Kick-off: remote-controlled tracked firefighting robot with water cannon

Regional fire services are tendering for a machine that takes a water cannon into tank farms, tunnels and warehouses where crews can't go. We expect to build 100 a year. Each tender ends in an acceptance test, so every figure below will be measured.

**Water.** Two hoses with DN80 Storz couplings feed it at 10 bar. It must deliver 80 L/s, throw 75 m, and change from a straight jet to a fog of at least 100 degrees. The cannon aims 80 degrees to each side and up to 80 degrees, and as low as is safe at full flow. It must fit a DN100 PN16 flange (EN 1092-1), so that brigades can exchange it. If its power fails, the crew must be able to aim it by hand.

**Driving.** 1.3 m/s on the level, a 25 degree slope, a 200 mm step, and 90 mm clear under the belly. For dragging charged hoses it needs 4.6 kN of pull in short spells on dry concrete. It works for 3 hours on one charge.

**Size.** For travel, at most 1.6 m long, 1.05 m wide and 1.7 m high. At most 750 kg, ready to work without water.

**Seeing and control.** The operator needs pictures ahead, behind, along the jet, and from at least 1.65 m above the ground. That highest point must also carry 5 kg of the buyer's own sensors. Control and pictures must hold over 1,000 m in the open. A stop button on the machine cuts every drive.

**Surroundings.** Spray, flooded floors, rubble, and radiant heat of 8 kW/m2 while the water runs. The compartment for battery and electronics must meet IP67.

**Service.** The battery must come out without opening the water pipe.

---

**Where the recoil goes**

The water sets the hardest load. If all 10 bar reached the nozzle, the jet would leave at √(2 × 10⁶ / 1000) = 44.7 m/s, and 80 kg/s of it pushes back with 3.6 kN. The machine may weigh 750 kg, so the recoil is about half its weight.

The simplest cannon has one elbow on the pan swivel, then the tilt swivel, then the nozzle beside it. With 3 inch swivels the jet then runs 244 mm to the side of the pan axis. At 28 degrees of elevation the recoil would twist the pan drive with 3.6 × 0.244 × cos 28° = 0.78 kN m. I lead the pipe out to one side and back instead, so the jet has no lever about either axis. The drives then carry only friction and the weight of outlet and nozzle: about 15 kg at 0.2 m, or 30 N m.

That suits a single-start worm on a 58-tooth wheel. The lead angle is 4.1 degrees, so at a friction of 0.1 it locks itself and needs no brake. A gearmotor of 3 N m gives 3 × 58 × 0.41 = 71 N m, and its 145 rpm becomes 15 degrees per second. A handwheel sits on the same shaft. Its clutch slips at 4.5 N m, so a hand at a stop puts at most 107 N m on the wheel. Pan and tilt share housing, spigot, bearings, worm and wheel; the limit rings differ, and tilt has a longer handwheel shaft. Pressure on the 86 mm seal pushes each swivel apart with 5.8 kN, which one of its two 61918 bearings takes.

How low may the jet go? I assume the centre of gravity is over the middle of the ground contact, 0.40 m ahead of the rearmost road wheel. The tilt axis is 774 mm up and 0.88 m ahead of that wheel. At 28 degrees on the level, weight and recoil together press on the ground 0.20 m ahead of the wheel. With a level jet they pass behind it, and the robot rears. Fully sideways at 28 degrees, they press 0.11 m inside the far track's middle. On an upgrade the margin shrinks, so the drive stops at 28 degrees and a hard stop stands at 26.

**Water above, electronics below**

A pipe through the hull would be short and protected. But the battery is 200 mm high in a bay with 228 mm between floor and rim, and a 114 mm pipe can't pass it. The pipe therefore runs in a duct between the hull's lids and the deck, where a leak drains outside the sealed space. At 106 mm bore the water moves at 9 m/s. A yoke and a cross member carry the cannon's weight and recoil from the riser to the hull's sides, so the pipe's mitre isn't bent.

The pipe now blocks the way up for the battery. The pack is screwed to a hatch in the belly and comes out downward; its plug mates as it is raised. Traction drivers and converters stand on a 10 mm aluminium plate drawn down on the steel floor, which sheds their heat.

**Tracks and what they pull**

One motor with a steering gear would save a motor but fill the middle of the hull. I use two 48 V, 3 kW servo motors, lengthwise beside the walls, each with a brake and a 30:1 right-angle gearbox. Each gives 270 N m, and 650 N m for seconds. Twelve teeth at 74 mm pitch make a radius of 141 mm. Per side I need:

- 25 degree slope, with 5% rolling resistance: 3.0 kN in all, 213 N m
- turning on the spot at a grip of 0.7: about 170 N m
- 4.6 kN of pull: 325 N m, so for short spells only

If one track jams at peak torque, the sprocket sees 4.6 kN plus about 2 kN of track tension. It overhangs its bearings, and the outer 6208 carries 6.6 × 109 / 44 = 16.4 kN against a static rating of 19 kN. The gearbox's hollow shaft is kept out of this: the drive shaft has its own flanged housing on the hull's wall.

Road wheels on fixed axles would be simpler, but on rubble the machine would rest on a few of them. I choose five sprung trailing arms a side. The worst wheel is the front one with the jet straight up: 650 N of weight, 360 N as its share of the recoil, and 840 N because the recoil acts ahead of the wheels. That is 1,850 N. Its spring of 180 N/mm acts 80 mm from the arm's pivot and the wheel's load 104 mm, which makes 107 N/mm at the wheel. The recoil's 1,200 N so lift it by about 11 mm of its 21 mm to the buffer. The idler is clamped and not sprung.

**Seeing over things**

With a fixed lens at 1.65 m, only 50 mm would be left under the travel limit for the housing's roof and the buyer's sensors. So the camera head rides on a column that a screw actuator lifts by 400 mm. Head, column and 5 kg of sensors weigh about 160 N; the actuator gives 1,000 N.

A bare roof would give the buyer's sensors no hold. So four M6 nuts are pressed into it from inside, 160 by 120 mm apart, and screws close them until they are used. I assume shocks of 5 g on rubble: 5 kg then push sideways with 245 N. At 100 mm above the roof that makes 24.5 N m, or 102 N of pull on each of two nuts. The 2 mm sheet round a nut bends at about 50 MPa, and its steel bears 140.

For heat, a branch of the cannon's water feeds 13 small nozzles that turn with the turret, 72 L/min in all. I estimate that the camera head gets at least 3 L/min on each square metre. That carries off 8 kW/m2 with a rise of 38 K.

**Making a hundred**

At this volume I avoid dedicated tools wherever plate or bar will do. Hull, deck, mast and arms are laser-cut steel, folded and welded; S355 goes where suspension and tracks load it. Round pieces are turned. Bearing seats in welded pieces are finished after welding, so stock is left on them. Only the tight stainless bends and swivel housings are cast, because no stock pipe fits them. Between the bought couplings and the nozzle the waterway is 304; the nozzle is mostly anodised aluminium. Tracks, motors, gearboxes, dampers, actuators and valves are bought.

Every cable leaving the hull parts at a plug in the rim between the two lids, with a loop of slack. Lids and deck so come off without pulling cables.

Assembly starts with the welded hull, then drives, electronics, pipework, lids and deck. The deck passes over the riser's neck, and the DN100 flange is screwed on afterwards. Track frames, cannon and mast follow, and the battery goes in last.

**The check**

- Size: met; 1,438 long, 944 wide, 1,506 mm high with the mast down. A low jet turned sideways reaches past the tracks.
- Mass: met by the sum of the pieces, 657 kg.
- 80 L/s at 10 bar: to be tested. I estimate 3.5 bar of loss, and the nozzle's 2,360 mm2 gap should pass the flow with the rest.
- Throw of 75 m: to be tested. At 36 m/s it would be 132 m without air.
- Fog: the cone is cut for 120 degrees; to be tested.
- Aim: met straight ahead on firm, level ground that gives a grip of 0.39, which is to be tested on wet floors; 90 degrees each way, 28 to 90 up. Turned sideways, the recoil also slews the robot, with 3.6 × cos 28° × 0.33 = 1.05 kN m; the grip for that must be worked out, and may raise the lower limit there. Hand aiming: to be tested; the handwheel must also turn the dead gearmotor, within the clutch's 4.5 N m.
- Couplings: met, two DN80 Storz. Flange: met in size, 220 mm across with eight M16 on a 180 mm circle. But the counterbores of the neck's screws reach in to 105 mm across, so with a standard gasket of 115 mm bore they would leak; the screws need seals under their heads, and counterbores deeper by the seals' thickness, before brigades exchange cannons.
- Speed: met, 1.48 m/s at 100 rpm.
- Slope: met for torque; grip to be tested. Step: to be tested; the idler's axle is 314 mm up.
- Pull: met for torque; it needs a grip of 0.71, to be tested.
- Belly: met; 128 mm under the screw heads, about 100 with all buffers squeezed.
- 3 hours: to be tested, and close. At an estimated mean of 1.5 kW, a new pack of 4.8 kWh lasts 3.2 hours, which leaves little for ageing: below 94% of its capacity it falls short. Unless the measured draw is lower, the pack must grow.
- Pictures ahead, behind and along the jet: met, by cameras on nose, tail and nozzle. High camera: met, 1.84 m. Sensors: met by the sum for the lift and the roof's nuts; the shock of 5 g is assumed, so head and mast are to be tested with 5 kg on rubble.
- Radio range, IP67 and heat: to be tested. The radios are rated for 1,400 m. The camera head is vented and the cannon's control box is only hose-proof.
- Stop button: met; it opens the main contactor, drops the supply of the cannon's and mast's motors, and the track brakes close.
- Battery: met, but slow. It takes 16 screws, blocks and a trolley jack.

Besides the neck's screws and the pack, two weak spots remain. At 28 degrees the recoil needs a grip of 0.39 on the level and more on an upgrade or sideways, so on mud, slippery floors or slopes a low jet can push or slew the robot. So the control starts with a lower limit of 60 degrees, and the operator frees the range down to 28 only on firm, level ground. At 60 degrees, straight ahead, the recoil needs a grip of 0.19 on the level and 0.31 on an upgrade of 10 degrees. That costs low aim on such ground, and tests on all three must still confirm the limit or raise it. The handwheel gets round it, so a dot on the tilt swivel's spigot meets one on its cover at 60 degrees, and moves if the limit does; on such ground a dead cannon must be aimed with the hoses shut, and no lower than this mark. And the brakes have no hand release, so a dead machine must be dragged by its tow eyes. That stays open until the motors have a release that can be reached from outside.

design.py (build123d, millimetres) builds the pieces and their assembly, and ends with product, the parts list, where each made piece names the folder of its shop programs. Its other words: bodies: what moves as one, the first standing still; joins: how the copies of a body hold; joints: a tree, each at 0 in the pose drawn; stops: copies that meet at the end of a range; loops: pins that close a linkage; couples: gears, screws, belts and cables; springs: their two ends; cables: drawn only; order: each copy with the way it comes from, and how far; show: about six seconds of the product at work; yearly: how many are made in a year; spec: the ratings, loads, sizes and flows of such a product; drives: what moves each axis; tools: tool points with their payload. Part 1 of 5:

FILE: design.py
"""Tracked firefighting robot x forward, y to its left, z up."""

from collections import defaultdict
from contextlib import contextmanager
from math import asin, atan, atan2, acos, cos, degrees, dist, hypot, pi, radians, sin, sqrt, tan

from build123d import *


# ---- Hull
HULL_HALF, HULL_SIDE_T, PAN_T, PAN_BEND = 270, 8, 6, 10
HULL_IN = HULL_HALF - HULL_SIDE_T
HULL_NOSE, HULL_TAIL, HULL_FLOOR, HULL_TOP = 585, -670, 138, 372
HULL_KEEL = [(HULL_TAIL, 190), (-630, HULL_FLOOR), (512, HULL_FLOOR), (HULL_NOSE, 262)]
UPSTAND_TOP, EAR_TOP, EARS = 410, 515, [(-460, -315), (205, 430)]
RIM_T, GASKET_T, LID_GAP, LID_T = 10, 4.5, 3, 4  # the foam is squeezed by a third
LID_L, LID_W, LID_LAND, LID_X = 570, 512, 24, {-375: 1, 281: -1}  # the front lid is turned end for end
LID_SCREWS = [(s * x, y) for s in (-1, 1) for x in (45, 160, 273) for y in (-244, 244)] + [(x, s * y) for s in (-1, 1) for x, y in ((-273, 45), (-273, 175), (273, 75), (273, 160))]  # none under a pipe
RIM_SCREWS = [(middle + s * x, y) for middle, s in LID_X.items() for x, y in LID_SCREWS]
RIM_TOP = HULL_TOP + RIM_T
LID_Z = RIM_TOP + LID_GAP
RIM_PLUGS = {  # the harness parts here, in the rim between the lids, which so come off without the cables
    **{name: (-68, y) for name, y in (("Radio antenna", -240), ("Head", -144), ("Head video", -112), ("Lift", -80), ("Tail camera", 104), ("Stop", 136), ("Video antenna", 240))},
    **{name: (-22, y) for name, y in (("Right lamp", -186), ("Monitor", -154), ("Camera supply", -122), ("Camera video", -90), ("Nose camera", 90), ("Range", 122), ("Left lamp", 154))}}
PLUG_D, PLUG_ENDS = 16, (-14, 25)  # a bulkhead plug's thread, and its ends from the panel's face
VENT_D, RIM_VENTS, BILGE_PLUG = 25, [(-22, -228), (-22, 228)], (-150, 0)  # the vents open into the battery's bay
BULKHEAD_X, BULKHEAD_WAY, BULKHEAD_WAY_Z, TRIM_T = -44, (400, 50), 330, 2
PILLAR_H, MOUNT_H = 150, 16
PILLAR_TOP = HULL_FLOOR + PAN_T + PILLAR_H
TRAY_FEET = [(x, s * y) for x, y in ((-245, 72), (-128, 100)) for s in (-1, 1)]
BATTERY, BATTERY_X, BATTERY_ROOM = (420, 400, 200), 225, 6  # the pack stands on a hatch in the belly, and comes out downward with it
BATTERY_SCREWS = [(x, y) for x in (-170, 170) for y in (-160, 160)]
HATCH_WAY = BATTERY[0] + 2 * BATTERY_ROOM, BATTERY[1] + 2 * BATTERY_ROOM
HATCH, HATCH_PLAY, HATCH_LAP = (HATCH_WAY[0] + 2 * LID_LAND, HATCH_WAY[1] + 2 * LID_LAND), 2, 16  # its play in the floor's opening, and the frame's lap on the floor
HATCH_SCREWS = sorted({((HATCH[0] - LID_LAND) * i / 4, (HATCH[1] - LID_LAND) * j / 4) for i in range(-2, 3) for j in range(-2, 3) if 2 in (abs(i), abs(j))})
BATTERY_Z = HULL_FLOOR + PAN_T - LID_GAP
BATTERY_TOP, HATCH_Z = BATTERY_Z + BATTERY[2], BATTERY_Z - PAN_T
BATTERY_POLES, POLE_X, POLE_D, POLE_H = (-42, -14, 14, 42), 40, 20, 24  # plus, minus, CAN with interlock, charging
SOCKET_X, SOCKET_HALF, SOCKET_LOW, SOCKET_SCREWS = (-34, 8, 58), 60, 322, [(-22, -40), (-22, 40)]  # the pack's socket: rear, step and front
TAIL_FITTINGS = {"Isolator": (-60, 300), "Charging socket": (60, 300), "Main fuse": (40, 230), "Auxiliary fuse": (-60, 235)}  # y, z
TOW_Y, TOW_Z = 170, 250

# ---- Deck
DECK_T, DECK_TOP, DECK_EDGE, DECK_R = 3, 530, 385, 12  # every edge and corner has this outside radius
DECK_PLAY, DECK_SHIM_W = 1, 26  # the deck is lowered over the coated hull, and shims fill the gap at its screws
DECK_IN = HULL_HALF + DECK_PLAY
DECK_HALF = DECK_IN + DECK_T
DECK_WEB, BUTT_GAP = DECK_HALF - DECK_R, 0.4  # the skirts' notches close to this gap, and are welded and ground flush
DECK_TAIL, DECK_KNEE, NOSE_KNEE, NOSE_X, DECK_SLOPE = -680, -450, 485, 599, 9  # tail and nose fall at the same angle
DECK_SCREW_Z, DECK_SCREWS = 398, (-290, -20, 140, 350, 450)
BLANKING_SCREWS = [(-167, 17), (-2, -97), *[(288, s * y) for s in (-1, 1) for y in (122, 240)]]  # close the fixings for optional equipment
HOOD_HALF, HOOD_TOP, HOOD_FRONT = 208, 541, DECK_KNEE + 8
LAMP_Y, LAMP_D, EYE_Y, EYE_D, FITTING_Z = 211, 60, 69, 42, 460
SLOT, NOSE_SLOT_Y, NOSE_SLOT_Z, SIDE_SLOT = (56, 7), 112, 403, (-385, 505)
POST_X, POST_D, POST_Z, POST_H, POST_SCREWS = -430, 32, 463, 72, (12, 36)
DECK_PLUGS = [(335, -208), (335, -178), (362, -193)]
RADIO_ANTENNA, VIDEO_ANTENNA = (-607, -243), (-432, 220)
STOP_BUTTON, TAIL_CAMERA_Z = (240, 445), 495

# ---- Running gear; places are (x, z), widths are from the middle of a track
TRACK_Y, TRACK_W, TRACK_T, TREAD_H, TRACK_PITCH = 382, 180, 14, 14, 74
# A tread ridge, from its inner toe to the track's edge: from the middle, swept back, length of its foot and of its crest, height
RIDGE = [(10, -22, 26, 20, 2), (19, -19, 32, 15, TREAD_H), (36, -3, 23, 7, TREAD_H), (79, 18, 22, 6, TREAD_H), (89, 23, 20, 14, 2)]
RIDGE_ROOT, RIDGE_LEAD = 2, 0  # its depth in the carcass, and the left row's place along the track from a link
LUG_H, LUG_L, LUG_FLANK, HORN_H, HORN_Y = 15, 45, 20, 28, (41, 53)  # the horns run between the twin wheels, and astride the sprocket
WHEEL_D, WHEEL_RIM_D, ROLLER_D, IDLER_D, WHEEL_W, WHEEL_IN = 140, 124, 100, 186, 32, HORN_Y[1] + 1
WHEEL_Z = TREAD_H + TRACK_T + WHEEL_D / 2
WHEEL_DISH, WHEEL_WEB, CAP_D, CAP_T, CAP_PCD = 24, 8, 76, 5, 58
SPROCKET, SPROCKET_TEETH, SPROCKET_T, SPROCKET_PCD = (-564, 240), 12, 8, 150
SPROCKET_R = TRACK_PITCH * SPROCKET_TEETH / (2 * pi) - TRACK_T / 2  # the cords' line has the track's pitch
GAP_DEPTH, GAP_R, TOOTH_R = 29, 19.5, 6  # a lug has 1.5 of play on each flank
IDLER, FRONT_ROLLER, RETURN_ROLLERS = (591, 314), (532, 144), [(-158, 403), (243, 403)]
PIVOT_Z, PIVOT_X, PIVOT_PITCH, ARM_REACH = 242, -273, 203, 154
FRONT_PIVOT, FRONT_WHEEL_X, FRONT_DAMPER = (481, 225), 377, (374, 289)
DAMPER_L, DAMPER_TOP, DAMPER_LEAN, FRONT_DAMPER_LEAN = 150, (-121, 82), 8.5, 19
SPRING_D, SPRING_WIRE, SPRING_L, SPRING_COILS, SPRING_SEAT = 44, 8, 86, 5, 18
SPRING_PILOT, BUFFER, BUFFER_GIVE = (27, 4), (10, 22, 14), 3
ARM_BUMP, ARM_DROOP = 8, 3  # degrees, up to the buffer and down to the piston's stop
FRAME_T, FRAME_IN, ARM_T, ARM_IN, FORK_T = 8, 30, 6, 22, 8
FRAME_OUT = FRAME_IN + FRAME_T
FRAME_TOP, FRAME_WAIST, FRAME_REAR, FRAME_FRONT = 363, 276, -422, 492
STANDOFFS = [(-326, 314), (-111, 301), (106, 299), (329, 283)]
BLOCK_X, BLOCK_Z, BLOCK_SCREWS = (322, 380), (305, 360), [(337, 343), (337, 317), (364, 317)]
CLAMP_X, CLAMP_GAP = 439, 20
ARM_HOLES = {10: (43, 5), 7: (62, 16)}  # diameter: along the arm from its pivot, and below its middle
RING_RELIEF_D, RING_RELIEF_AT = 40, 57  # in the front arm's upper edge; its centre lies so far up the damper from the lower pin
TENSION_Z, TENSION_ROD_L, NUT_M12_H = 345, 880, 10.8
TAKE_UP, FORK_TAIL, FORK_GUIDE, FORK_GUIDE_X, FORK_PLAY = 15, 402, (12, FORK_T, 72), 416, 0.4
FORK_BRIDGE, FORK_BRIDGE_Z, CLAMP_BAR, ROD_GUIDE = (10, 60, 2 * ARM_IN), 325, (20, 12, 60), (12, 25, FRAME_IN + 12)
BOSS_D, BOSS_SEAT, BOSS_RING, SLEEVE_SEAT, PIVOT_D, DAMPER_PIN_D = 60, 54, 33, 30, 20, 14
WHEEL_BEARING, ROLLER_BEARING, AXLE_COLLAR = (20, 47, 14), (20, 42, 12), 24  # 6204 and 6004
LUG_ROOM, ROLLER_SEAT, ROLLER_EYE, EYE_CHEEK = 10, 48, 31, 10  # a roller's eye is cut off toward the track, so far past its middle
ROLLER_BOSS_D = ROLLER_D - 2 * (LUG_H + LUG_ROOM)
PIVOT_BUSH, BUSH_FLANGE, SLEEVE_D, NIPPLE_ANGLE = (PIVOT_D, 23, 21.5), (30, 1.5), 35, -35  # ISO 3547
SPIGOT_D, PIVOT_SPIGOT_D, SPIGOT_L = 24, 14, 3.5  # of standoffs, spacers and washers, and of the pivot pins, in the frame's plates
KEYWAYS = {8: (3.5, 2.8), 12: (5, 3.3), 14: (5.5, 3.8)}  # a key's width: depth in the shaft and in the hub, DIN 6885
PRESS, SEAT_PRESS, SLIP, WELD_PLAY = 0.05, 0.01, 0.06, 0.3  # interference of pressed sleeves and of bearing rings; play of keyed hubs and of welded spigots

# ---- Track drive; stations along the shaft are distances from the robot's middle
DRIVE_RATIO, DRIVE_BEARING, SHAFT_SEAL, HUB_BORE = 30, (40, 80, 18), (50, 80, 10), 45
DRIVE_KEY, DRIVE_KEY_Y, HUB_KEY, HUB_KEY_Y = (12, 8, 125), 187, (14, 9, 70), 384  # under 100 MPa at 650 N m, with two in the hub
DRIVE_PILOT, DRIVE_PCD, DRIVE_FLANGE_T, DRIVE_SEAL_D, CIRCLIP = 96, 126, 12, 144, (37.5, 46.5, 1.75)
SEAL_GAP, SEAL_GROOVE = 2.1, 3.6  # a cord of 2.65 is squeezed by 21%
DRIVE_BEARINGS_Y, DRIVE_NOSE_Y, SHAFT_Y = (264, 308), 341, (118, 422)
HUB_ENDS, HUB_FLANGE, HUB_PILOT, HUB_CAP_PCD = (-38, 42), HORN_Y[0] - 2 - SPROCKET_T, 90, 62
GEARBOX, MOTOR_Y, MOTOR_FACE, MOTOR, MOTOR_PCD = 150, 188, 109, (130, 250), 145
MOTOR_CABLES = {0: 24, 38: 5, -38: 6}  # a socket's height over the axis: diameter of the cable for phases, brake and encoder

# ---- Electronics: place, then length, width and height. What runs warm stands on the heat plate, the rest on the sprung tray
HEAT_X, HEAT_HALF, HEAT_T, HEAT_STUDS = (-616, -258), 108, 10, [(x, s * y) for x, y in ((-604, 72), (-410, 92), (-274, 94)) for s in (-1, 1)]
HEAT_TOP = HULL_FLOOR + PAN_T + HEAT_T
POWER_UNITS = {
    "Traction driver": ([(-505, -55), (-505, 55)], (150, 100, 50)),
    "Contactor": ([(-338, -74)], (66, 56, 66)),
    "Converter 24 V": ([(-338, 70)], (110, 60, 36)),
    "Converter 12 V": ([(-338, 0)], (80, 50, 28)),
}
TRAY_X, TRAY_HALF, TRAY_T = (-325, -85), 225, 4
TRAY_Z = PILLAR_TOP + MOUNT_H
UNITS = {
    "Radio": ([(-190, -190)], (80, 46, 22)),
    "Video transmitter": ([(-190, 190)], (96, 60, 22)),
    "Video encoder": ([(-180, -74)], (70, 50, 26)),
    "Monitor breaker": ([(-185, -135)], (70, 36, 30)),
    "CAN repeater": ([(-284, -135), (-284, -185)], (44, 30, 26)),  # the monitor's and the head's
}
UNIT_EAR, UNIT_FOOT = 7, 3
MAIN_BOARD, MAIN_BOARD_AT, MONITOR_BOARD, BOARD_INSET, BOARD_T, BOARD_LIFT = (150, 100), (-235, 10), (130, 74), 5, 1.6, 8
PLUG_ROWS = {38: ("Contactor", "Stop", "24 V", "12 V", "Left lamp", "Range", "Right lamp"), -38: ("Drivers", "Head", "Lift", "Radio", "Video", "Cameras", "Monitor", "Battery")}
MAIN_PLUGS = {name: (114 * (k / (len(names) - 1) - 0.5), y) for y, names in PLUG_ROWS.items() for k, name in enumerate(names)}

# ---- Pipework
PIPE_D, PIPE_WALL, PIPE_Z = 114.3, 4, 458
MANIFOLD, MANIFOLD_WALL, MANIFOLD_HALF, MANIFOLD_X, INLET_Y = 120, 8, 180, -500, 110
INLET_THREAD, INLET_PITCH = 87.88, 2.309  # G3, ISO 228
MANIFOLD_PORT, DRAIN_Z, DRAIN_PIPE_L = 102, 413, 120  # both lie at the manifold's floor
SADDLE_X, SADDLE_T, SADDLE_BEND, SADDLE_SCREWS, SHIM_T = (-385, 215), 8, 16, [(42, 409), (42, 462)], 2
SADDLE_TOP, SADDLE_SIDE, YOKE_HALF, YOKE_FRONT = 517, 478, 80, 385
FLANGE_D, FLANGE_PCD, FLANGE_BOLTS = 220, 180, 8  # DN100 PN16, EN 1092-1
NECK_Z, FLANGE_Z, FLANGE_TOP, FLANGE_GASKET_T, PEDESTAL_FLANGE_T = 531, 548, 570, 2, 20
NECK_D, NECK_TOP, NECK_PLAY, NECK_SEAL_Z = 136, 554, 2, 563  # the deck passes over the neck with this play, and the flange is screwed on afterwards
NECK_PCD, NECK_SCREW_Z, NECK_COUNTERBORE = 120, 561.5, 15  # DIN 974

# ---- Monitor
MONITOR_X, PAN_ANGLE, TILT_ANGLE, PAN_Z, TILT_REACH = 305, 10, 87, 768, 145
PAN_STOPS, TILT_STOPS = (-92, 92), (26, 92)  # the drives work to 2 degrees short of them; under 28 degrees the recoil would rear the robot
SLIPPERY_TILT, MARK_ANGLE, MARK_D = 60, -105, 3  # the lower limit on slippery or sloping ground, where two dots on the tilt swivel meet
PEDESTAL_D, PEDESTAL_WALL, PEDESTAL_SOCKET, GUSSET_T = 88.9, 5.5, 8, 6
WATERWAY_D, WATERWAY_BORE, CLEAR_BORE, ELBOW_R, RISER_R = 96, 84, 76, 62, 85
SPIGOT_END, HOUSING_MOUTH, HOUSING_END, HOUSING_R, COVER_T, COVER_PCD = -52, -39, 68, 72, 5, 134  # from the worm's plane
PILOT_L, SOCKET_D = 3, PEDESTAL_D + 0.5  # each weld of the waterway is located by a pilot of the pedestal's diameter
SWIVEL_BEARING, BEARING_Z, WORM_BEARING = (90, 125, 18), 19, (15, 35, 11)  # 61918 on 90 h6 in 125 K7, 56 apart; 6202
SWIVEL_KEY, SWIVEL_KEY_Z = (8, 6, 28), 4
SWIVEL_SHIM, SWIVEL_FLOAT = (90.1, 100, 1), 0.1  # the shim is chosen from 0.7 to 1.3, to leave the outer rings this float under the cover
WORM_MODULE, WORM_TEETH, WORM_D, WORM_HALF, WORM_WHEEL_W, BACKLASH, ROOT_ROUND = 2, 58, 28, 22, 13, 0.18, 0.1
WORM_WHEEL_BORE, WORM_WHEEL_D, WORM_WHEEL_HUB = 90.1, WORM_MODULE * (WORM_TEETH + 3), 99  # it slides over the bearings' seat
WORM_OFFSET = (WORM_MODULE * WORM_TEETH + WORM_D) / 2
LEAD_ANGLE, WORM_THROAT = degrees(atan(WORM_MODULE / WORM_D)), WORM_D / 2 - WORM_MODULE
BARREL_HALF, BARREL_PCD, GEARMOTOR_L, GEARMOTOR_SHAFT = 80, 47, 56, 127
HANDWHEEL_D, HANDWHEEL_HUB, HANDWHEEL_TURN, EXTENSION_L, TILT_WORM_SLOPE = 170, 28, 120, 155, 48.5
HANDLE_PIVOT, HANDLE_FORK = (68, 43), 8  # from the wheel's axis and from its hub's inner face; the fork's gap
SHAFT_GRIP, SHAFT_PIN_Z = 27, 7  # how far a shaft stands in the hub on it, and the cross pin's place there
CLUTCH_D, CLUTCH_FLATS, CLUTCH_CASE = 32, 29, (13, 38)  # the case's ends, from the hub's inner face
RISER_SIDE = ELBOW_R - SPIGOT_END + HOUSING_END + ELBOW_R
RISER_SPAN, RISER_TURN = hypot(TILT_REACH, RISER_SIDE), degrees(atan2(RISER_SIDE, TILT_REACH))
TILT_Z = PAN_Z + HOUSING_END - ELBOW_R
SPRAY_AT, SPRAY_PORT, DRAIN_PORT, SOCKET_H, VALVE_H = 103, 25, 18, 8, 140
SPRAY_BOSS = RISER_R + WATERWAY_D / 2 + SOCKET_H
SPRAY_THREAD, SPRAY_PITCH, DRAIN_THREAD, DRAIN_PITCH = 20.96, 1.814, 13.16, 1.337  # G1/2 and G1/4, ISO 228
LIMIT_R, LIMIT_ROOT, LIMIT_T, LIMIT_Z, STOP_ANGLE, STOP_D, STOP_SEAT = 59, 53, 7.5, 13.5, -35, 10, 74  # the limit ring and its stop screw
SWITCH_R, SWITCH_L, SWITCH_ANGLES = 60, 21, (STOP_ANGLE - 12, STOP_ANGLE + 12)  # the ring covers one of them over the last 7 degrees before each stop
SPANNER_HOLES, SPANNER_Z, WEEP_Z, NIPPLE_SEAT = (135, 315), 4.8, 40, 26
SPRAY_CONE, SPRAY_TOP, SPRAY_JETS, LEVEL_JETS_Z = ((19, 66), (34, 81)), 106, 6, 89  # at the tilt's upper stop the bumper stands under the cone
JET_THREAD, JET_PITCH = 9.73, 0.907  # G1/8, ISO 228
STAY_END, STAY_FLANGE_T, STAY_BUSH = 190, 6, (20.1, 23, 20)
BOX, BOX_T, BOX_AT, BOX_TILT, BOX_FLOOR_T = (152, 165, 76), 2, (-118, -88, 876), 15, 5
BOX_GLANDS, BOX_FEET, BOX_BOARD_AT = [(42, y) for y in range(-60, 61, 24)], [(-45, -28), (5, -28)], (-18, 0)
BOX_SCREWS_Y, BOX_SCREWS_Z, BOX_SOCKET, BOX_BREATHER, BOX_PLUG_X = 62, 22, (-45, 52), (62, 57), -8
RATING_PLATE, WARNING_PLATE, WARNING_PLATE_AT, LABEL_T = (100, 42), (80, 25), (-16, 18), 0.8
RIVET_D, RIVET_INSET = 2.5, 4
RIVETS = [(s * (RATING_PLATE[0] / 2 - RIVET_INSET), k * (RATING_PLATE[1] / 2 - RIVET_INSET)) for s in (-1, 1) for k in (-1, 1)]

# ---- Nozzle; heights are along the jet from the tilt axis
COLLAR_D, COLLAR_TOP, RING_T, NOZZLE_THREAD = 104, 125, 6, 100
NOZZLE_Z = COLLAR_TOP + RING_T
THREAD_TOP, NOSE_SEAL_Z, SPIDER_Z, SPIDER_T, SPIDER_SEAT = 150, 161.5, 168, 16, 96
LIP_Z, LIP_D, BAFFLE_GAP, BAFFLE_D, BAFFLE_T, FOG_ANGLE = 357, 70, 13.5, 80, 23, 120  # the gap is measured along the jet
SLEEVE_Z, SLEEVE_STEP, BUMPER_Z, NOZZLE_FACE, BUMPER_D, BUMPER_SEAT = 226, 288, 333, 411, 180, 150
BUMPER_RIBS, BUMPER_TEETH, SLEEVE_STROKE, SLEEVE_SCREW_Z = 12, 36, 25, 326
SLEEVE_SEAL_Z = 270
ACTUATOR_R, ACTUATOR_TURN, ACTUATOR_EYE, ACTUATOR_FEET = 86, -10, 312, [(-12, -88), (14, -88)]
CAMERA_FEET, CAMERA_SCREWS, CAMERA_X, CAMERA_Y = [(72, -14), (90, -14)], [(54, 91), (54, 111), (112, 109)], (104, 136), -36

# ---- Mast and head; places are from the middle of the head, on the deck
MAST_AT, MAST_H, MAST_HALF, MAST_REAR, MAST_FRONT, MAST_CHAMFER, MAST_T = (-285, -110), 735, 83, -113, 90, 37, 3
FOOT_T, FOOT_SCREWS = 4, [(x, y) for x in (-102, 80) for y in (-94, 94)]
COLUMN, COLUMN_X, COLUMN_L, ROD_X, CORD_X = (40, 60), 57, 690, -15, -50
CABLE_TUBE = (22, 2, 450)  # across, wall, length
MAST_PLUGS = {"Head": (-74, -54), "Head video": (-44, -46), "Lift": (-62, 48)}
TIE_POST, TIE_POST_AT, MAST_SEAT, MAST_SEAT_T, GUIDE_PLAY = (12, 12, 45), (-84, 546), (-412, -180, 258), 6, 0.7
SHELF_Z, GUIDE_T, GUIDE_SCREWS, DOOR_BAR, DOOR_SCREWS = 500, 12, [(22, -28), (22, 28)], 12, (60, 368, 676)
LIFT_RANGE, LIFT_FEET, LUG_DROP = (-35, 365), [(ROD_X + x, y) for x in (-16, 16) for y in (-16, 16)], 18  # lowered, it leaves 25 for fingers
LIFT_ROD_D, LIFT_LUG_PLAY = 20, 1
LIFT_PIN, LIFT_PIN_THREAD = (8, 30), (6, 11)  # a shoulder screw, ISO 7379
LIFT_LUG_Y = (LIFT_ROD_D + LIFT_LUG_PLAY) / 2
HEAD_Z, HEAD_T, HEAD_BASE_T = 802, 2, 4
HEAD_HALF_L, HEAD_H, HEAD_END_Y, HEAD_RIDGE_Y, HEAD_RIDGE_Z, HEAD_ROOF_Y, HEAD_FLOOR_Y = 133, 204, 120, 150, (45, 161), 105, 91  # inside
HEAD_SCREWS = [(x, y) for x in (-112, 112) for y in (-72, 72)]
SENSOR_SCREWS = [(x, y) for x in (-80, 80) for y in (-60, 60)]  # close the roof's fixings for the buyer's sensors
HEAD_DRAINS = [(-102, 0), (100, -50), (100, 50)]  # for the spray that comes in at the vents
LENS_Z, LENS_D, LENS_SCREWS = 143, 56, [(y, z) for y in (-44, 44) for z in (-14, 14)]
HEAD_UNITS = {"Gas sensor": ([(-45, -38)], (90, 44, 60)), "Climate sensor": ([(-45, 40)], (60, 36, 30)), "Alarm": ([(72, 0)], (44, 70, 70))}

RECOIL, DRAWBAR = 3600, 4600  # newtons: 80 L/s with all of 10 bar at the nozzle, and the pull of both tracks

COARSE = {3: 0.5, 4: 0.7, 5: 0.8, 6: 1, 8: 1.25, 10: 1.5, 12: 1.75, 16: 2}
CLEAR = {3: 3.4, 4: 4.5, 5: 5.5, 6: 6.6, 8: 9, 10: 11, 12: 13.5, 16: 18}
CUT = Mode.SUBTRACT


# ======== Sketches and features that several pieces share
def polar(r, angle, centre=(0, 0)):
    return centre[0] + r * cos(radians(angle)), centre[1] + r * sin(radians(angle))


def bolt_circle(d, count, start=0):
    return [polar(d / 2, start + 360 * k / count) for k in range(count)]


def outline(*corners):
    """A face through corners (x, y) or (x, y, r); r rounds the corner, -r chamfers it."""
    edges, ends = [], []
    for k, corner in enumerate(corners):
        here, r = Vector(corner[:2]), corner[2] if len(corner) > 2 else 0
        back, on = ((Vector(corners[j % len(corners)][:2]) - here).normalized() for j in (k - 1, k + 1))
        half = radians(back.get_angle(on)) / 2
        leg = r / tan(half) if r > 0 else -r
        ends.append((here + back * leg, here + on * leg))
        if r > 0:
            edges.append(Edge.make_three_point_arc(ends[-1][0], here + (back + on).normalized() * (r / sin(half) - r), ends[-1][1]))
        elif r < 0:
            edges.append(Edge.make_line(*ends[-1]))
    edges += [Edge.make_line(a[1], b[0]) for a, b in zip(ends, ends[1:] + ends[:1]) if (a[1] - b[0]).length > 1e-6]
    face = Face(Wire(edges))
    return face if face.normal_at().Z > 0 else -face


def profile(*corners):
    """The half section (radius, z) of a round piece."""
    return Plane.XZ * outline(*corners)


def strip(points, t, r):
    """The section of a folded sheet: t thick to the left of the line through points, with bends of inside radius r."""
    p = [Vector(q) for q in points]
    normals = [Vector(0, 0, 1).cross(b - a).normalized() for a, b in zip(p, p[1:])]
    near, far = [], []
    for q, a, b in zip(p, normals[:1] + normals, normals + normals[-1:]):
        turn, off = a.cross(b).Z, q + (a + b) * (t / (1 + a.dot(b)))
        radii = (0, 0) if abs(turn) < 1e-9 else (r + t, r) if turn > 0 else (r, r + t)
        near.append((q.X, q.Y, radii[0]))
        far.append((off.X, off.Y, radii[1]))
    return outline(*near, *far[::-1])


def wraps(circles):
    """For each of the circles (x, y, r), listed anticlockwise, the angles at which a taut band meets and leaves it."""
    leaves = [degrees(atan2(b[1] - a[1], b[0] - a[0]) - acos((a[2] - b[2]) / dist(a[:2], b[:2]))) for a, b in zip(circles, circles[1:] + circles[:1])]
    return [(meets, meets + (off - meets) % 360) for meets, off in zip(leaves[-1:] + leaves, leaves)]


def band(*circles):
    """The face inside a taut band round circles (x, y, r), listed anticlockwise."""
    arcs = [[polar(c[2], angle, c) for angle in (a, (a + b) / 2, b)] for c, (a, b) in zip(circles, wraps(circles))]
    return Face(Wire([e for a, b in zip(arcs, arcs[1:] + arcs[:1]) for e in (Edge.make_three_point_arc(*a), Edge.make_line(a[2], b[0]))]))


def holes(d, places):
    """Round holes in the sketch that is being drawn."""
    with Locations(*places):
        Circle(d / 2, mode=CUT)


def tapped(d, depth, places, pitch=None):
    """Blind tapped holes, down the -z of each place; the drill runs three pitches deeper."""
    pitch = pitch or COARSE[d]
    core, deep = round((d - pitch) * 10 + 0.01) / 20, depth + 3 * pitch
    tool = Solid.revolve(profile((0, 1), (d / 2, 1), (d / 2, -depth), (core, -depth), (core, -deep), (0, -deep - core * tan(radians(31)))), 360, Axis.Z)
    with Locations(*places):
        add(tool, mode=CUT)


def rod(d, start, end, mode=Mode.ADD):
    """A round bar, or with CUT a hole, between two points."""
    way = Vector(end) - Vector(start)
    add(Solid.make_cylinder(d / 2, way.length, Plane(start, z_dir=way)), mode=mode)


def block(xs, ys, zs, r=0, mode=Mode.ADD):
    """A block between limits, its upright edges rounded by r."""
    extrude(Pos(0, 0, zs[0]) * outline(*[(xs[i], ys[j], r) for i, j in ((0, 0), (1, 0), (1, 1), (0, 1))]), zs[1] - zs[0], dir=(0, 0, 1), mode=mode)


def both(half):
    return -half, half


def facing(origin, way, x_dir=None):
    """A place whose z points along way."""
    return Plane(origin, x_dir=x_dir, z_dir=way).location


def side_view(y):
    """The plane at y in which (x, z) is drawn; it looks toward -y."""
    return Plane.XZ.offset(-y)


def folded_cover(xs, half, top, t, side_low, end_lows):
    """A top with four flanges folded down; the sides overlap the ends, for corner welds."""
    fold = top - 2 * t
    extrude(Plane.YZ.offset(xs[0] + 2 * t) * strip([(half, side_low), (half, top), (-half, top), (-half, side_low)], t, t), xs[1] - xs[0] - 4 * t, dir=(1, 0, 0))
    extrude(Plane.XZ * strip([(xs[1], end_lows[1]), (xs[1], top), (xs[0], top), (xs[0], end_lows[0])], t, t), half - 2 * t, both=True)
    for ys in ((-half, -half + t), (half - t, half)):
        block(xs, ys, (side_low, fold))
    for ends, low in zip(((xs[0], xs[0] + t), (xs[1] - t, xs[1])), end_lows):
        block(ends, both(half - t - 0.4), (low, fold))


def keyway(size, place):
    """A milled pocket for a round-ended parallel key (DIN 6885 A); place lies on its floor, x along the key."""
    with BuildSketch(Plane(place)) as slot:
        SlotOverall(size[2], size[0])
    extrude(slot.sketch, size[1], mode=CUT)


# ======== Geometry worked out from the sizes
PIVOTS = [(PIVOT_X + k * PIVOT_PITCH, PIVOT_Z) for k in range(4)]
# pivot, wheel, damper's top pin, damper's lean, name of the arm's plates
STATIONS = [(p, (p[0] - ARM_REACH, WHEEL_Z), (p[0] + DAMPER_TOP[0], p[1] + DAMPER_TOP[1]), DAMPER_LEAN, "Arm plate") for p in PIVOTS]
STATIONS.append((FRONT_PIVOT, (FRONT_WHEEL_X, WHEEL_Z), FRONT_DAMPER, FRONT_DAMPER_LEAN, "Front arm plate"))
CLAMPS, ROLLERS = [(CLAMP_X, IDLER[1] + k) for k in both(CLAMP_GAP)], [FRONT_ROLLER, *RETURN_ROLLERS]
TRACK_PATH = [(*SPROCKET, SPROCKET_R), (*STATIONS[0][1], WHEEL_D / 2), (*STATIONS[-1][1], WHEEL_D / 2), (*FRONT_ROLLER, ROLLER_D / 2), (*IDLER, IDLER_D / 2), *[(*r, ROLLER_D / 2) for r in RETURN_ROLLERS[::-1]]]
SPROCKET_PHASE = sum(wraps(TRACK_PATH)[0]) / 2 + 180 / SPROCKET_TEETH
CROSS_MEMBER_X = MONITOR_X + PIPE_D / 2
SADDLE_BOLTS = [(x + dx, z) for x in (*SADDLE_X, CROSS_MEMBER_X) for dx, z in SADDLE_SCREWS]


def damper_foot(station):
    return polar(DAMPER_L, station[3] - 90, station[2])


def damper_stroke(station, swing):
    """How far the damper closes when its arm swings up by so many degrees."""
    pivot, foot = station[0], damper_foot(station)
    return DAMPER_L - dist(station[2], polar(dist(pivot, foot), degrees(atan2(foot[1] - pivot[1], foot[0] - pivot[0])) - swing, pivot))


DAMPER_BUMP, DAMPER_DROOP = round(damper_stroke(STATIONS[0], ARM_BUMP), 1), round(-damper_stroke(STATIONS[0], -ARM_DROOP), 1)


def arm_swing(station, stroke):
    """The swing at which the damper has closed by stroke."""
    return min((k / 100 for k in range(-1000, 1500)), key=lambda swing: abs(damper_stroke(station, swing) - stroke))


def track_runs():
    """The arcs and straights of the track: length along the cords, which lie in the middle of the carcass, the wheel, and the outward angle at each end."""
    for c, (a, b), after in zip(TRACK_PATH, wraps(TRACK_PATH), TRACK_PATH[1:] + TRACK_PATH[:1]):
        yield radians(b - a) * (c[2] + TRACK_T / 2), c, a, b
        yield dist(polar(c[2], b, c), polar(after[2], b, after)), c, b, b


TRACK_RUNS = list(track_runs())
TRACK_L = sum(run[0] for run in TRACK_RUNS)
TRACK_LINKS = round(TRACK_L / TRACK_PITCH)


def on_track(link, further=0):
    """The place on the track's inner face that lies so much further than a link; x runs along the track, and z outward."""
    s = (TRACK_RUNS[0][0] / 2 + link * TRACK_L / TRACK_LINKS + further) % TRACK_L
    for size, c, a, b in TRACK_RUNS:
        if s <= size:
            angle = a + (b - a) * s / size
            return facing((*polar(s if a == b else 0, angle + 90, polar(c[2], angle, c)), 0), (*polar(1, angle), 0), (*polar(1, angle + 90), 0))
        s -= size


# ======== Hull
def hatch_outline(grown=0):
    RectangleRounded(HATCH[0] + 2 * grown, HATCH[1] + 2 * grown, 12 + grown)


def make_hull_pan():
    with BuildPart() as pan:
        extrude(side_view(0) * strip([(HULL_TAIL, HULL_TOP), *HULL_KEEL, (HULL_NOSE, HULL_TOP)], PAN_T, PAN_BEND), HULL_IN, both=True)
        for name, (y, z) in TAIL_FITTINGS.items():
            rod(FITTINGS[name][0] + 0.5, (HULL_TAIL, y, z), (HULL_TAIL + PAN_T, y, z), CUT)
        rod(10, (*BILGE_PLUG, HULL_FLOOR), (*BILGE_PLUG, HULL_FLOOR + PAN_T), CUT)  # M10, drains both bays
        with BuildSketch(Plane((BATTERY_X, 0, HULL_FLOOR))):
            hatch_outline(HATCH_PLAY)
        extrude(amount=PAN_T, mode=CUT)
    return pan.part


def make_hull_side():
    ears = [corner for a, b in EARS[::-1] for corner in ((b, UPSTAND_TOP, 8), (b, EAR_TOP, 8), (a, EAR_TOP, 8), (a, UPSTAND_TOP, 8))]
    with BuildPart() as side:
        with BuildSketch():
            add(outline(*[(*p, PAN_BEND + PAN_T) for p in HULL_KEEL], (HULL_NOSE, UPSTAND_TOP, 8), *ears, (HULL_TAIL, UPSTAND_TOP, 8)))
            holes(DRIVE_PILOT, [SPROCKET])
            holes(CLEAR[10], [polar(DRIVE_PCD / 2, 30 + 60 * k, SPROCKET) for k in range(6)])
            holes(SPIGOT_D + 0.4, STANDOFFS)
            holes(6, [(x, DECK_SCREW_Z) for x in DECK_SCREWS])
            holes(8, [(POST_X, POST_Z + z) for z in POST_SCREWS] + SADDLE_BOLTS)
        extrude(amount=HULL_SIDE_T)
    return side.part


def make_hull_rim():
    with BuildPart() as rim:
        with BuildSketch():
            with Locations(((HULL_NOSE + HULL_TAIL) / 2, 0)):
                Rectangle(HULL_NOSE - HULL_TAIL, 2 * HULL_IN)
            with Locations(*[(x, 0) for x in LID_X]):
                RectangleRounded(LID_L - 2 * LID_LAND, LID_W - 2 * LID_LAND, 12, mode=CUT)
            holes(6, RIM_SCREWS)
            holes(PLUG_D, RIM_PLUGS.values())  # M16 x 1.5
            holes(VENT_D, RIM_VENTS)  # M25 x 1.5
            holes(CLEAR[6], SOCKET_SCREWS)
        extrude(amount=RIM_T)
    return rim.part


def make_bulkhead():
    low = HULL_FLOOR + PAN_T
    with BuildPart() as wall:
        with BuildSketch():
            add(outline((-HULL_IN, low, -10), (HULL_IN, low, -10), (HULL_IN, HULL_TOP, -10), (-HULL_IN, HULL_TOP, -10)))
            with Locations((0, BULKHEAD_WAY_Z)):
                SlotOverall(*BULKHEAD_WAY, mode=CUT)
        extrude(amount=PAN_T)
    return wall.part


def make_standoff():
    length, r = TRACK_Y - FRAME_OUT - HULL_HALF, SPIGOT_D / 2
    with BuildPart() as standoff:
        revolve(profile((0, -7), (r, -7, -0.8), (r, 0), (22, 0), (22, length, -1), (r, length), (r, length + SPIGOT_L, -0.8), (0, length + SPIGOT_L)), Axis.Z)
        tapped(12, 30, [Pos(0, 0, length + SPIGOT_L)])
    return standoff.part


def make_pillar():
    with BuildPart() as pillar:
        revolve(profile((0, 0), (10, 0), (10, PILLAR_H, -0.5), (0, PILLAR_H)), Axis.Z)
        tapped(8, 18, [Pos(0, 0, PILLAR_H)])
    return pillar.part


def make_tow_eye():
    with BuildPart() as eye:
        with BuildSketch():
            add(outline((0, -45), (0, 45), (-52, 24, 22), (-52, -24, 22)))
            holes(26, [(-26, 0)])
        extrude(amount=RIM_T)
    return eye.part


def make_lid():
    with BuildPart() as lid:
        with BuildSketch():
            RectangleRounded(LID_L, LID_W, 12)
            holes(CLEAR[6], LID_SCREWS)
        extrude(amount=LID_T)
    return lid.part


def make_lid_gasket():
    with BuildPart() as gasket:
        with BuildSketch():
            RectangleRounded(LID_L, LID_W, 12)
            RectangleRounded(LID_L - 2 * LID_LAND, LID_W - 2 * LID_LAND, 12, mode=CUT)
            holes(12.5, LID_SCREWS)  # for the spacer rings
        extrude(amount=GASKET_T)
    return gasket.part


def make_hatch_frame():
    """Welded tight on the floor, round its opening, which it stiffens again; it guides the pack up to its socket."""
    with BuildPart() as frame:
        with BuildSketch():
            hatch_outline(HATCH_PLAY + HATCH_LAP)
            RectangleRounded(*HATCH_WAY, 12, mode=CUT)
            holes(6, HATCH_SCREWS)
        extrude(amount=RIM_T)
    return frame.part


def make_battery_hatch():
    with BuildPart() as hatch:
        with BuildSketch():
            hatch_outline()
            holes(CLEAR[6], HATCH_SCREWS)
            holes(CLEAR[10], BATTERY_SCREWS)
        extrude(amount=PAN_T)
    return hatch.part


def make_hatch_gasket():
    with BuildPart() as gasket:
        with BuildSketch():
            hatch_outline()
            RectangleRounded(*HATCH_WAY, 12, mode=CUT)
            holes(12.5, HATCH_SCREWS)  # for the spacer rings
        extrude(amount=GASKET_T)
    return gasket.part


def square_bar(size):
    """Sawn to length, along z from 0."""
    with BuildPart() as bar:
        block(both(size[0] / 2), both(size[1] / 2), (0, size[2]))
    return bar.part


def unit_feet(size, at=(0, 0)):
    """The two screws of an electronic unit."""
    return [(at[0] + x, at[1]) for x in both(size[0] / 2 + UNIT_EAR)]


def board_feet(size, at=(0, 0)):
    return [(at[0] + x, at[1] + y) for x in both(size[0] / 2 - BOARD_INSET) for y in both(size[1] / 2 - BOARD_INSET)]


def make_heat_plate():
    """Drawn down on heat paste on the hull's floor, which sheds its heat to the air and the spray outside."""
    with BuildPart() as plate:
        with BuildSketch():
            with Locations((sum(HEAT_X) / 2, 0)):
                RectangleRounded(HEAT_X[1] - HEAT_X[0], 2 * HEAT_HALF, 10)
            holes(CLEAR[10], HEAT_STUDS)
            holes(4, [foot for ats, size in POWER_UNITS.values() for at in ats for foot in unit_feet(size, at)])
        extrude(amount=HEAT_T)
    return plate.part


def make_tray():
    with BuildPart() as tray:
        with BuildSketch():
            with Locations((sum(TRAY_X) / 2, 0)):
                RectangleRounded(TRAY_X[1] - TRAY_X[0], 2 * TRAY_HALF, 10)
            holes(CLEAR[8], TRAY_FEET)
            holes(4, [foot for ats, size in UNITS.values() for at in ats for foot in unit_feet(size, at)])
            holes(3, board_feet(MAIN_BOARD, MAIN_BOARD_AT))
        extrude(amount=TRAY_T)
    return tray.part


def make_board(size):
    with BuildPart() as board:
        with BuildSketch():
            Rectangle(*size)
            holes(3.2, board_feet(size))
        extrude(amount=BOARD_T)
    return board.part


def make_main_board():
    return make_board(MAIN_BOARD)


def make_monitor_board():
    return make_board(MONITOR_BOARD)


# ======== Deck
def deck_height(x):
    return DECK_TOP - max(DECK_KNEE - x, 0, x - NOSE_KNEE) * tan(radians(DECK_SLOPE))


def on_slope(x, y):
    return Pos(x, y, deck_height(x)) * Rot(0, -DECK_SLOPE, 0)


MAST_SCREWS = [(MAST_AT[0] + x, MAST_AT[1] + y) for x, y in FOOT_SCREWS]


def mast_way(mode):
    """The opening under the mast, for its cables and the actuator's screws."""
    with Locations((MAST_AT[0] - 35, MAST_AT[1])):
        RectangleRounded(110, 140, 10, mode=mode)


DECK_LINE = [(NOSE_X, DECK_EDGE), *[(x, deck_height(x)) for x in (NOSE_X, NOSE_KNEE, DECK_KNEE, DECK_TAIL)], (DECK_TAIL, DECK_EDGE)]
CORNER_ANGLE, CORNER_WING = 90 - DECK_SLOPE, 20  # nose and tail wrap round their corners, and end this far along the sides
# The axes (x, z) of the four bends across the deck, from the nose aft
KNEE_AXES = [(x, DECK_TOP - DECK_R) for x in (NOSE_KNEE - DECK_R * tan(radians(DECK_SLOPE / 2)), DECK_KNEE + DECK_R * tan(radians(DECK_SLOPE / 2)))]
CORNER_AXES = [(x, deck_height(x) - DECK_R / cos(radians(DECK_SLOPE))) for x in (NOSE_X - DECK_R, DECK_TAIL + DECK_R)]


def deck_round():
    """The section of an edge of the deck, about its axis: from the top, along x, to the side, along y."""
    with BuildSketch() as section:
        Circle(DECK_R)
        Circle(DECK_R - DECK_T, mode=CUT)
        Rectangle(DECK_R, DECK_R, align=Align.MIN, mode=Mode.INTERSECT)
    return section.sketch.face()


def deck_flange_of(start, end, *corners):
    """A stretch of the skirt on both sides: its bend runs aft from start to end, and the rest of its outline goes on through corners."""
    run = Vector(end[0] - start[0], 0, end[1] - start[1])
    for s in (-1, 1):
        extrude(Plane((start[0], s * DECK_WEB, start[1]), x_dir=Vector(0, 1, 0).cross(run), z_dir=run * s) * deck_round(), run.length, dir=run)
        extrude(side_view(s * DECK_HALF) * outline(start, end, *corners), DECK_T, dir=(0, -s, 0))


def deck_skirts():
    """The skirt is notched at each bend across the deck: into a middle stretch, a cheek on each slope, and a mitred wing on nose and tail."""
    gap, (front, rear) = BUTT_GAP / 2, KNEE_AXES
    deck_flange_of((front[0] - gap, front[1]), (rear[0] + gap, rear[1]), (rear[0] + gap, DECK_EDGE), (front[0] - gap, DECK_EDGE))
    for e, knee, corner in zip((1, -1), KNEE_AXES, CORNER_AXES):
        mitre = lambda at, reach: (at[0] - e * reach, at[1] - reach * tan(radians(CORNER_ANGLE / 2)))
        fall = 90 - e * (90 + DECK_SLOPE)
        high, low, under = polar(gap, fall, knee), polar(-gap, fall, corner), (corner[0], corner[1] - gap)
        cheek, wing = mitre(low, CORNER_WING + gap), mitre(under, CORNER_WING)
        deck_flange_of(*[low, high][::e], *[(high[0], DECK_EDGE), (cheek[0], DECK_EDGE), cheek][::e])
        deck_flange_of(*[(under[0], DECK_EDGE), under][::e], *[wing, (wing[0], DECK_EDGE)][::e])


def make_deck():
    """One sheet from nose to tail; the hood covers the bay in its tail."""
    with BuildPart() as deck:
        extrude(side_view(0) * strip(DECK_LINE, DECK_T, DECK_R - DECK_T), DECK_WEB, both=True)
        deck_skirts()
        block((DECK_TAIL, HOOD_FRONT), both(HOOD_HALF), (DECK_EDGE, DECK_TOP), mode=CUT)
        with BuildSketch(Plane.XY.offset(DECK_TOP)):
            with Locations((MONITOR_X, 0)):
                Circle(NECK_D / 2 + NECK_PLAY)
            with Locations(*BLANKING_SCREWS):
                Circle(8.7 / 2)  # M6 clinch nuts
            with Locations(*MAST_SCREWS):
                Circle(CLEAR[6] / 2)
            mast_way(Mode.ADD)
            with Locations(VIDEO_ANTENNA, *DECK_PLUGS):
                Circle(8.25)
        extrude(amount=-DECK_T, mode=CUT)
        with BuildSketch(Plane.XZ):
            with Locations(*[(x, DECK_SCREW_Z) for x in DECK_SCREWS]):
                Circle(4)
            with Locations(*[(POST_X, POST_Z + z) for z in POST_SCREWS]):
                Circle(5)
            with Locations(SIDE_SLOT):
                SlotOverall(*SLOT)
        extrude(amount=DECK_HALF, both=True, mode=CUT)
        with BuildSketch(Plane.YZ.offset(NOSE_X)):
            for y, d in ((LAMP_Y, LAMP_D), (EYE_Y, EYE_D)):
                with Locations((-y, FITTING_Z), (y, FITTING_Z)):
                    Circle(d / 2 + 0.25)
            with Locations(*[(y, NOSE_SLOT_Z) for y in both(NOSE_SLOT_Y)]):
                SlotOverall(*SLOT)
        extrude(amount=-DECK_T, mode=CUT)
        with Locations(on_slope(*RADIO_ANTENNA)):
            Cylinder(8.25, 4 * DECK_T, mode=CUT)
        rod(22.5, (DECK_TAIL, *STOP_BUTTON), (DECK_TAIL + DECK_T, *STOP_BUTTON), CUT)
    return deck.part


def make_ball_corner():
    """Closes a corner of the deck; z points out to the side, and x midway between slope and end."""
    with BuildPart() as corner:
        revolve(Rot(0, 0, -CORNER_ANGLE / 2) * (Plane.XZ * deck_round()), Axis.Z, CORNER_ANGLE)
    return corner.part


def make_mast_seat():
    """Welded under the deck; carries the mast's moment out to the deck's sides."""
    rear, front, half = MAST_SEAT
    with BuildPart() as seat:
        with BuildSketch():
            add(outline((rear, -half, 8), (front, -half, 8), (front, half, 8), (rear, half, 8)))
            mast_way(CUT)
            holes(6, MAST_SCREWS)
        extrude(amount=MAST_SEAT_T)
    return seat.part

def make_hood():
    with BuildPart() as hood:
        folded_cover((DECK_TAIL, HOOD_FRONT), HOOD_HALF, HOOD_TOP, DECK_T, 485, (DECK_EDGE, DECK_TOP - 9))
        with BuildSketch(Plane.YZ.offset(DECK_TAIL)):
            for y, z, width in (*[(y, PIPE_Z, 130) for y in both(INLET_Y)], (0, DRAIN_Z, 30)):  # open below, so that the deck lifts off over couplings and drain
                with Locations((y, DECK_EDGE)):
                    SlotCenterToCenter(2 * (z - DECK_EDGE), width, rotation=90)
            with Locations((0, TAIL_CAMERA_Z)):
                Circle(EYE_D / 2 + 0.25)
        extrude(amount=DECK_T, mode=CUT)
    return hood.part


def make_deck_shim(d, heights):
    """Pushed up between skirt and hull, astride the screws at these heights; chosen from 0.5 to 1.5 thick to fill the gap."""
    top = max(heights) + 12
    with BuildPart() as shim:
        with BuildSketch():
            with Locations((0, (DECK_EDGE + top) / 2)):
                RectangleRounded(DECK_SHIM_W, top - DECK_EDGE, 3)
            with Locations((0, top)):
                SlotCenterToCenter(2 * (top - min(heights)), CLEAR[d], rotation=90, mode=CUT)
        extrude(amount=DECK_PLAY)
    return shim.part


def make_side_shim():
    return make_deck_shim(6, [DECK_SCREW_Z])


def make_post_shim():
    return make_deck_shim(8, [POST_Z + z for z in POST_SCREWS])


def make_eye_post():
    """Its flat, at -y, lies on the deck's side."""
    with BuildPart() as post:
        revolve(profile((0, 0), (POST_D / 2, 0, -1), (POST_D / 2, POST_H, -1), (0, POST_H)), Axis.Z)
        block(both(POST_D), (-POST_D, -12), (0, POST_H), mode=CUT)
        tapped(10, 17, [Pos(0, 0, POST_H)])
        for z in POST_SCREWS:
            rod(CLEAR[8], (0, -12, z), (0, POST_D, z), CUT)
            rod(14, (0, 6, z), (0, POST_D, z), CUT)
    return post.part


# ======== Track frames and suspension
def make_frame_plate():
    """The rollers' eyes are open toward the track, to keep clear of its lugs; the track presses each boss into its eye."""
    eye_angles = degrees(atan2(FRONT_ROLLER[1] - FRONT_PIVOT[1], FRONT_ROLLER[0] - FRONT_PIVOT[0])), 90, 90
    scallops = [c for x, z in PIVOTS[:3] for c in ((x - 62, FRAME_WAIST, 25), (x - 22, z - 32, 22), (x + 28, z - 32, 22), (x + 44, FRAME_WAIST, 10))]
    x, z = PIVOTS[3]
    scallops += [(x - 62, FRAME_WAIST, 25), (x - 22, z - 32, 22), (x + 26, z - 32, 22), (x + 42, z + 8, 10), (FRONT_PIVOT[0] - 58, z + 8, 20), (FRONT_PIVOT[0] - 20, FRONT_PIVOT[1] - 20), (FRAME_FRONT, FRONT_PIVOT[1])]
    with BuildPart() as plate:
        with BuildSketch():
            add(outline((FRAME_REAR, FRAME_TOP, 10), (FRAME_REAR, FRAME_WAIST + 8, 28), (FRAME_REAR + 45, FRAME_WAIST + 8, 20), *scallops, (FRAME_FRONT, FRAME_TOP, 10)))
            add(band((*FRONT_PIVOT, 29), (*FRONT_ROLLER, ROLLER_EYE)))
            for x, z in RETURN_ROLLERS:
                add(band((x, z, ROLLER_EYE), (x - 26, FRAME_TOP - 22, 20), (x + 26, FRAME_TOP - 22, 20)))
            holes(ROLLER_SEAT, ROLLERS)
            for at, angle in zip(ROLLERS, eye_angles):
                with Locations(Pos(*at) * Rot(0, 0, angle) * Pos(EYE_CHEEK + ROLLER_EYE / 2, 0)):
                    Rectangle(ROLLER_EYE, 3 * ROLLER_EYE, mode=CUT)
            holes(SPIGOT_D + 0.4, STANDOFFS)
            holes(CLEAR[10], CLAMPS)
            holes(PIVOT_SPIGOT_D + 0.2, [s[0] for s in STATIONS])
            holes(DAMPER_PIN_D + 0.2, [s[2] for s in STATIONS])
            holes(CLEAR[8], BLOCK_SCREWS)
        extrude(amount=FRAME_T)
    return plate.part


def arm_plate(station):
    """Drawn about its pivot."""
    wheel, foot = [(x - station[0][0], z - station[0][1]) for x, z in (station[1], damper_foot(station))]
    slope = degrees(atan2(wheel[1], wheel[0]))
    with BuildPart() as plate:
        with BuildSketch():
            add(band((0, 0, 25), (*wheel, BOSS_RING)))
            with Locations(foot):
                Circle(17)
            holes(SLEEVE_SEAT, [(0, 0)])
            holes(BOSS_SEAT, [wheel])
            holes(DAMPER_PIN_D + 0.2, [foot])
            for d, (along, below) in ARM_HOLES.items():
                holes(d, [polar(below, slope + 90, polar(along, slope))])
        extrude(amount=ARM_T)
    return plate.part


def make_arm_plate():
    return arm_plate(STATIONS[0])


def make_front_arm_plate():
    """Its edge is relieved for the damper's setting ring, which is as wide as the gap between the two plates."""
    x, z = polar(DAMPER_L - RING_RELIEF_AT, FRONT_DAMPER_LEAN - 90, FRONT_DAMPER)
    centre = (x - FRONT_PIVOT[0], z - FRONT_PIVOT[1])
    with BuildPart() as plate:
        add(arm_plate(STATIONS[-1]))
        rod(RING_RELIEF_D, (*centre, 0), (*centre, ARM_T), CUT)
    return plate.part


def fork_plate(t, slots=()):
    """Drawn about the idler's axle; its parallel edges slide between the fork guides."""
    tail = FORK_TAIL - IDLER[0] + 4
    with BuildPart() as plate:
        with BuildSketch():
            add(band((0, 0, BOSS_RING), (tail, BOSS_RING - 4, 4), (tail, 4 - BOSS_RING, 4)))
            holes(BOSS_SEAT, [(0, 0)])
            for x, z in slots:
                with Locations((x - IDLER[0], z - IDLER[1])):
                    SlotCenterToCenter(2 * TAKE_UP, CLEAR[10], mode=CUT)
        extrude(amount=t)
    return plate.part


def make_fork_plate():
    """Clamped to the outer frame plate."""
    return fork_plate(FORK_T, CLAMPS)


def make_inner_fork_plate():
    """Thinner, so that the fork has 2 of play between the frame's plates."""
    return fork_plate(ARM_T)


def make_fork_bridge():
    """The tension rod pushes on it."""
    return square_bar(FORK_BRIDGE)


def make_clamp_bar():
    with BuildPart() as bar:
        add(square_bar(CLAMP_BAR))
        for z in both(CLAMP_GAP):
            rod(10, (0, -CLAMP_BAR[1], CLAMP_BAR[2] / 2 + z), (0, CLAMP_BAR[1], CLAMP_BAR[2] / 2 + z), CUT)  # M10
    return bar.part


def make_rod_guide():
    """Stands on the outer frame plate; the tension rod's lock nut bears on it."""
    with BuildPart() as guide:
        add(square_bar(ROD_GUIDE))
        rod(CLEAR[12], (-ROD_GUIDE[0], 0, FRAME_IN), (ROD_GUIDE[0], 0, FRAME_IN), CUT)
    return guide.part


def make_fork_guide():
    return square_bar(FORK_GUIDE)


def bearing_boss(size, d, eye, shoulder, stock):
    """The seats are bored after welding; until then stock is left in them."""
    seat, end, spigot = (size[1] - SEAT_PRESS) / 2 - stock, AXLE_COLLAR + size[2], (eye - WELD_PLAY) / 2
    half = [(size[1] / 2 - 2.5, AXLE_COLLAR), (seat, AXLE_COLLAR), (seat, end, -0.5 - stock), (spigot, end, -0.8), (spigot, shoulder), (d / 2, shoulder)]
    with BuildPart() as boss:
        revolve(profile(*half, *[(c[0], -c[1], *c[2:]) for c in half[::-1]]), Axis.Z)
    return boss.part


def make_arm_boss(stock=0):
    return bearing_boss(WHEEL_BEARING, BOSS_D, BOSS_SEAT, ARM_IN, stock)


def make_roller_boss(stock=0):
    return bearing_boss(ROLLER_BEARING, ROLLER_BOSS_D, ROLLER_SEAT, FRAME_IN, stock)


def make_axle():
    seat, end = (WHEEL_BEARING[0] + SEAT_PRESS) / 2, WHEEL_IN + WHEEL_WEB
    half = [(13, AXLE_COLLAR), (seat, AXLE_COLLAR), (seat, end - 4, -0.5), (6.8, end - 4), (6.8, end - 0.5), (8, end - 0.5), (8, end + 11, -1.2), (0, end + 11)]  # M16 x 1.5
    with BuildPart() as axle:
        revolve(profile(*half, *[(c[0], -c[1], *c[2:]) for c in half[::-1]]), Axis.Z)
    return axle.part


def wheel(d, rim, edge, size=WHEEL_BEARING):
    """z = 0 is the face toward the frame; the nose bears on the inner ring of a bearing of this size."""
    nose, bore, land = AXLE_COLLAR + size[2] - WHEEL_IN, size[0] / 2 + 0.05, race(size) / 2 - 0.8
    with BuildPart() as hub:
        revolve(profile((bore, nose, -0.5), (land, nose), (land, 0), (d / 2, 0, edge), (d / 2, WHEEL_W, edge), (d / 2 - rim, WHEEL_W, -1), (d / 2 - rim, WHEEL_DISH), (19, WHEEL_DISH, -0.5), (19, WHEEL_WEB), (bore, WHEEL_WEB)), Axis.Z)
        tapped(5, 10, [Pos(x, y, WHEEL_DISH) for x, y in bolt_circle(CAP_PCD, 4)])
    return hub.part


def make_road_wheel():
    return wheel(WHEEL_RIM_D, 4, 0)


def make_roller():
    return wheel(ROLLER_D, 8, 3, ROLLER_BEARING)


def make_idler():
    return wheel(IDLER_D, 9, 4)


def make_tyre():
    with BuildPart() as tyre:
        revolve(profile((WHEEL_RIM_D / 2, 0), (WHEEL_D / 2, 0, 4), (WHEEL_D / 2, WHEEL_W, 4), (WHEEL_RIM_D / 2, WHEEL_W)), Axis.Z)
    return tyre.part


def make_wheel_cap():
    with BuildPart() as cap:
        with BuildSketch():
            Circle(CAP_D / 2)
            holes(CLEAR[5], bolt_circle(CAP_PCD, 4))
        extrude(amount=CAP_T)
    return cap.part


SLEEVE_HALF = FRAME_IN - 0.2 - BUSH_FLANGE[1]


def make_pivot_sleeve(stock=0):
    """Welded into its arm, and then bored through for the two bushes; until then stock is left in it."""
    bore, spigot = (PIVOT_BUSH[1] - PRESS) / 2 - stock, (SLEEVE_SEAT - WELD_PLAY) / 2
    half = [(bore, SLEEVE_HALF, -0.5 - stock), (spigot, SLEEVE_HALF, -0.8), (spigot, ARM_IN), (SLEEVE_D / 2, ARM_IN)]
    with BuildPart() as sleeve:
        revolve(profile(*half, *[(c[0], -c[1], *c[2:]) for c in half[::-1]]), Axis.Z)
        rod(6, (0, 0, 0), (SLEEVE_D, 0, 0), CUT)  # M6, for the grease nipple
    return sleeve.part


def make_pivot_bush():
    """z = 0 is the underside of its flange."""
    (bore, outside, length), (flange, t) = PIVOT_BUSH, BUSH_FLANGE
    with BuildPart() as bush:
        revolve(profile((bore / 2, t - length), (outside / 2, t - length, -0.6), (outside / 2, 0), (flange / 2, 0), (flange / 2, t), (bore / 2, t, -0.6)), Axis.Z)
    return bush.part


def blind_pin(d, half, thread, depth):
    with BuildPart() as pin:
        revolve(profile((0, -half), (d / 2, -half, -0.5), (d / 2, half, -0.5), (0, half)), Axis.Z)
        tapped(thread, depth, [Pos(0, 0, half), Rot(180, 0, 0) * Pos(0, 0, half)])
    return pin.part


def make_pivot_pin():
    """Its spigots bear in both frame plates, which its screws draw against its shoulders."""
    journal, spigot, end = (PIVOT_D - 0.08) / 2, (PIVOT_SPIGOT_D - 0.08) / 2, FRAME_IN + SPIGOT_L
    half = [(0, end), (spigot, end, -0.5), (spigot, FRAME_IN), (journal, FRAME_IN, -0.5)]
    with BuildPart() as pin:
        revolve(profile(*half, *[(c[0], -c[1], *c[2:]) for c in half[::-1]]), Axis.Z)
        tapped(10, 18 + SPIGOT_L, [Pos(0, 0, end), Rot(180, 0, 0) * Pos(0, 0, end)])
    return pin.part


def make_upper_damper_pin():
    """Bears in both frame plates; its screws only keep it there."""
    return blind_pin(DAMPER_PIN_D - 0.08, FRAME_OUT, 8, 16)


def make_lower_damper_pin():
    return blind_pin(DAMPER_PIN_D - 0.08, ARM_IN + ARM_T, 8, 16)


def make_frame_spacer():
    """Its spigots stand in both plates."""
    half = [(CLEAR[12] / 2, FRAME_IN + SPIGOT_L), (SPIGOT_D / 2, FRAME_IN + SPIGOT_L, -0.8), (SPIGOT_D / 2, FRAME_IN), (15, FRAME_IN, -0.5)]
    with BuildPart() as spacer:
        revolve(profile(*half, *[(c[0], -c[1], *c[2:]) for c in half[::-1]]), Axis.Z)
    return spacer.part


def make_frame_washer():
    """Its spigot centres the outer plate."""
    with BuildPart() as washer:
        revolve(profile((CLEAR[12] / 2, -SPIGOT_L), (SPIGOT_D / 2, -SPIGOT_L, -0.8), (SPIGOT_D / 2, 0), (19, 0), (19, 3, -1), (CLEAR[12] / 2, 3)), Axis.Z)
    return washer.part
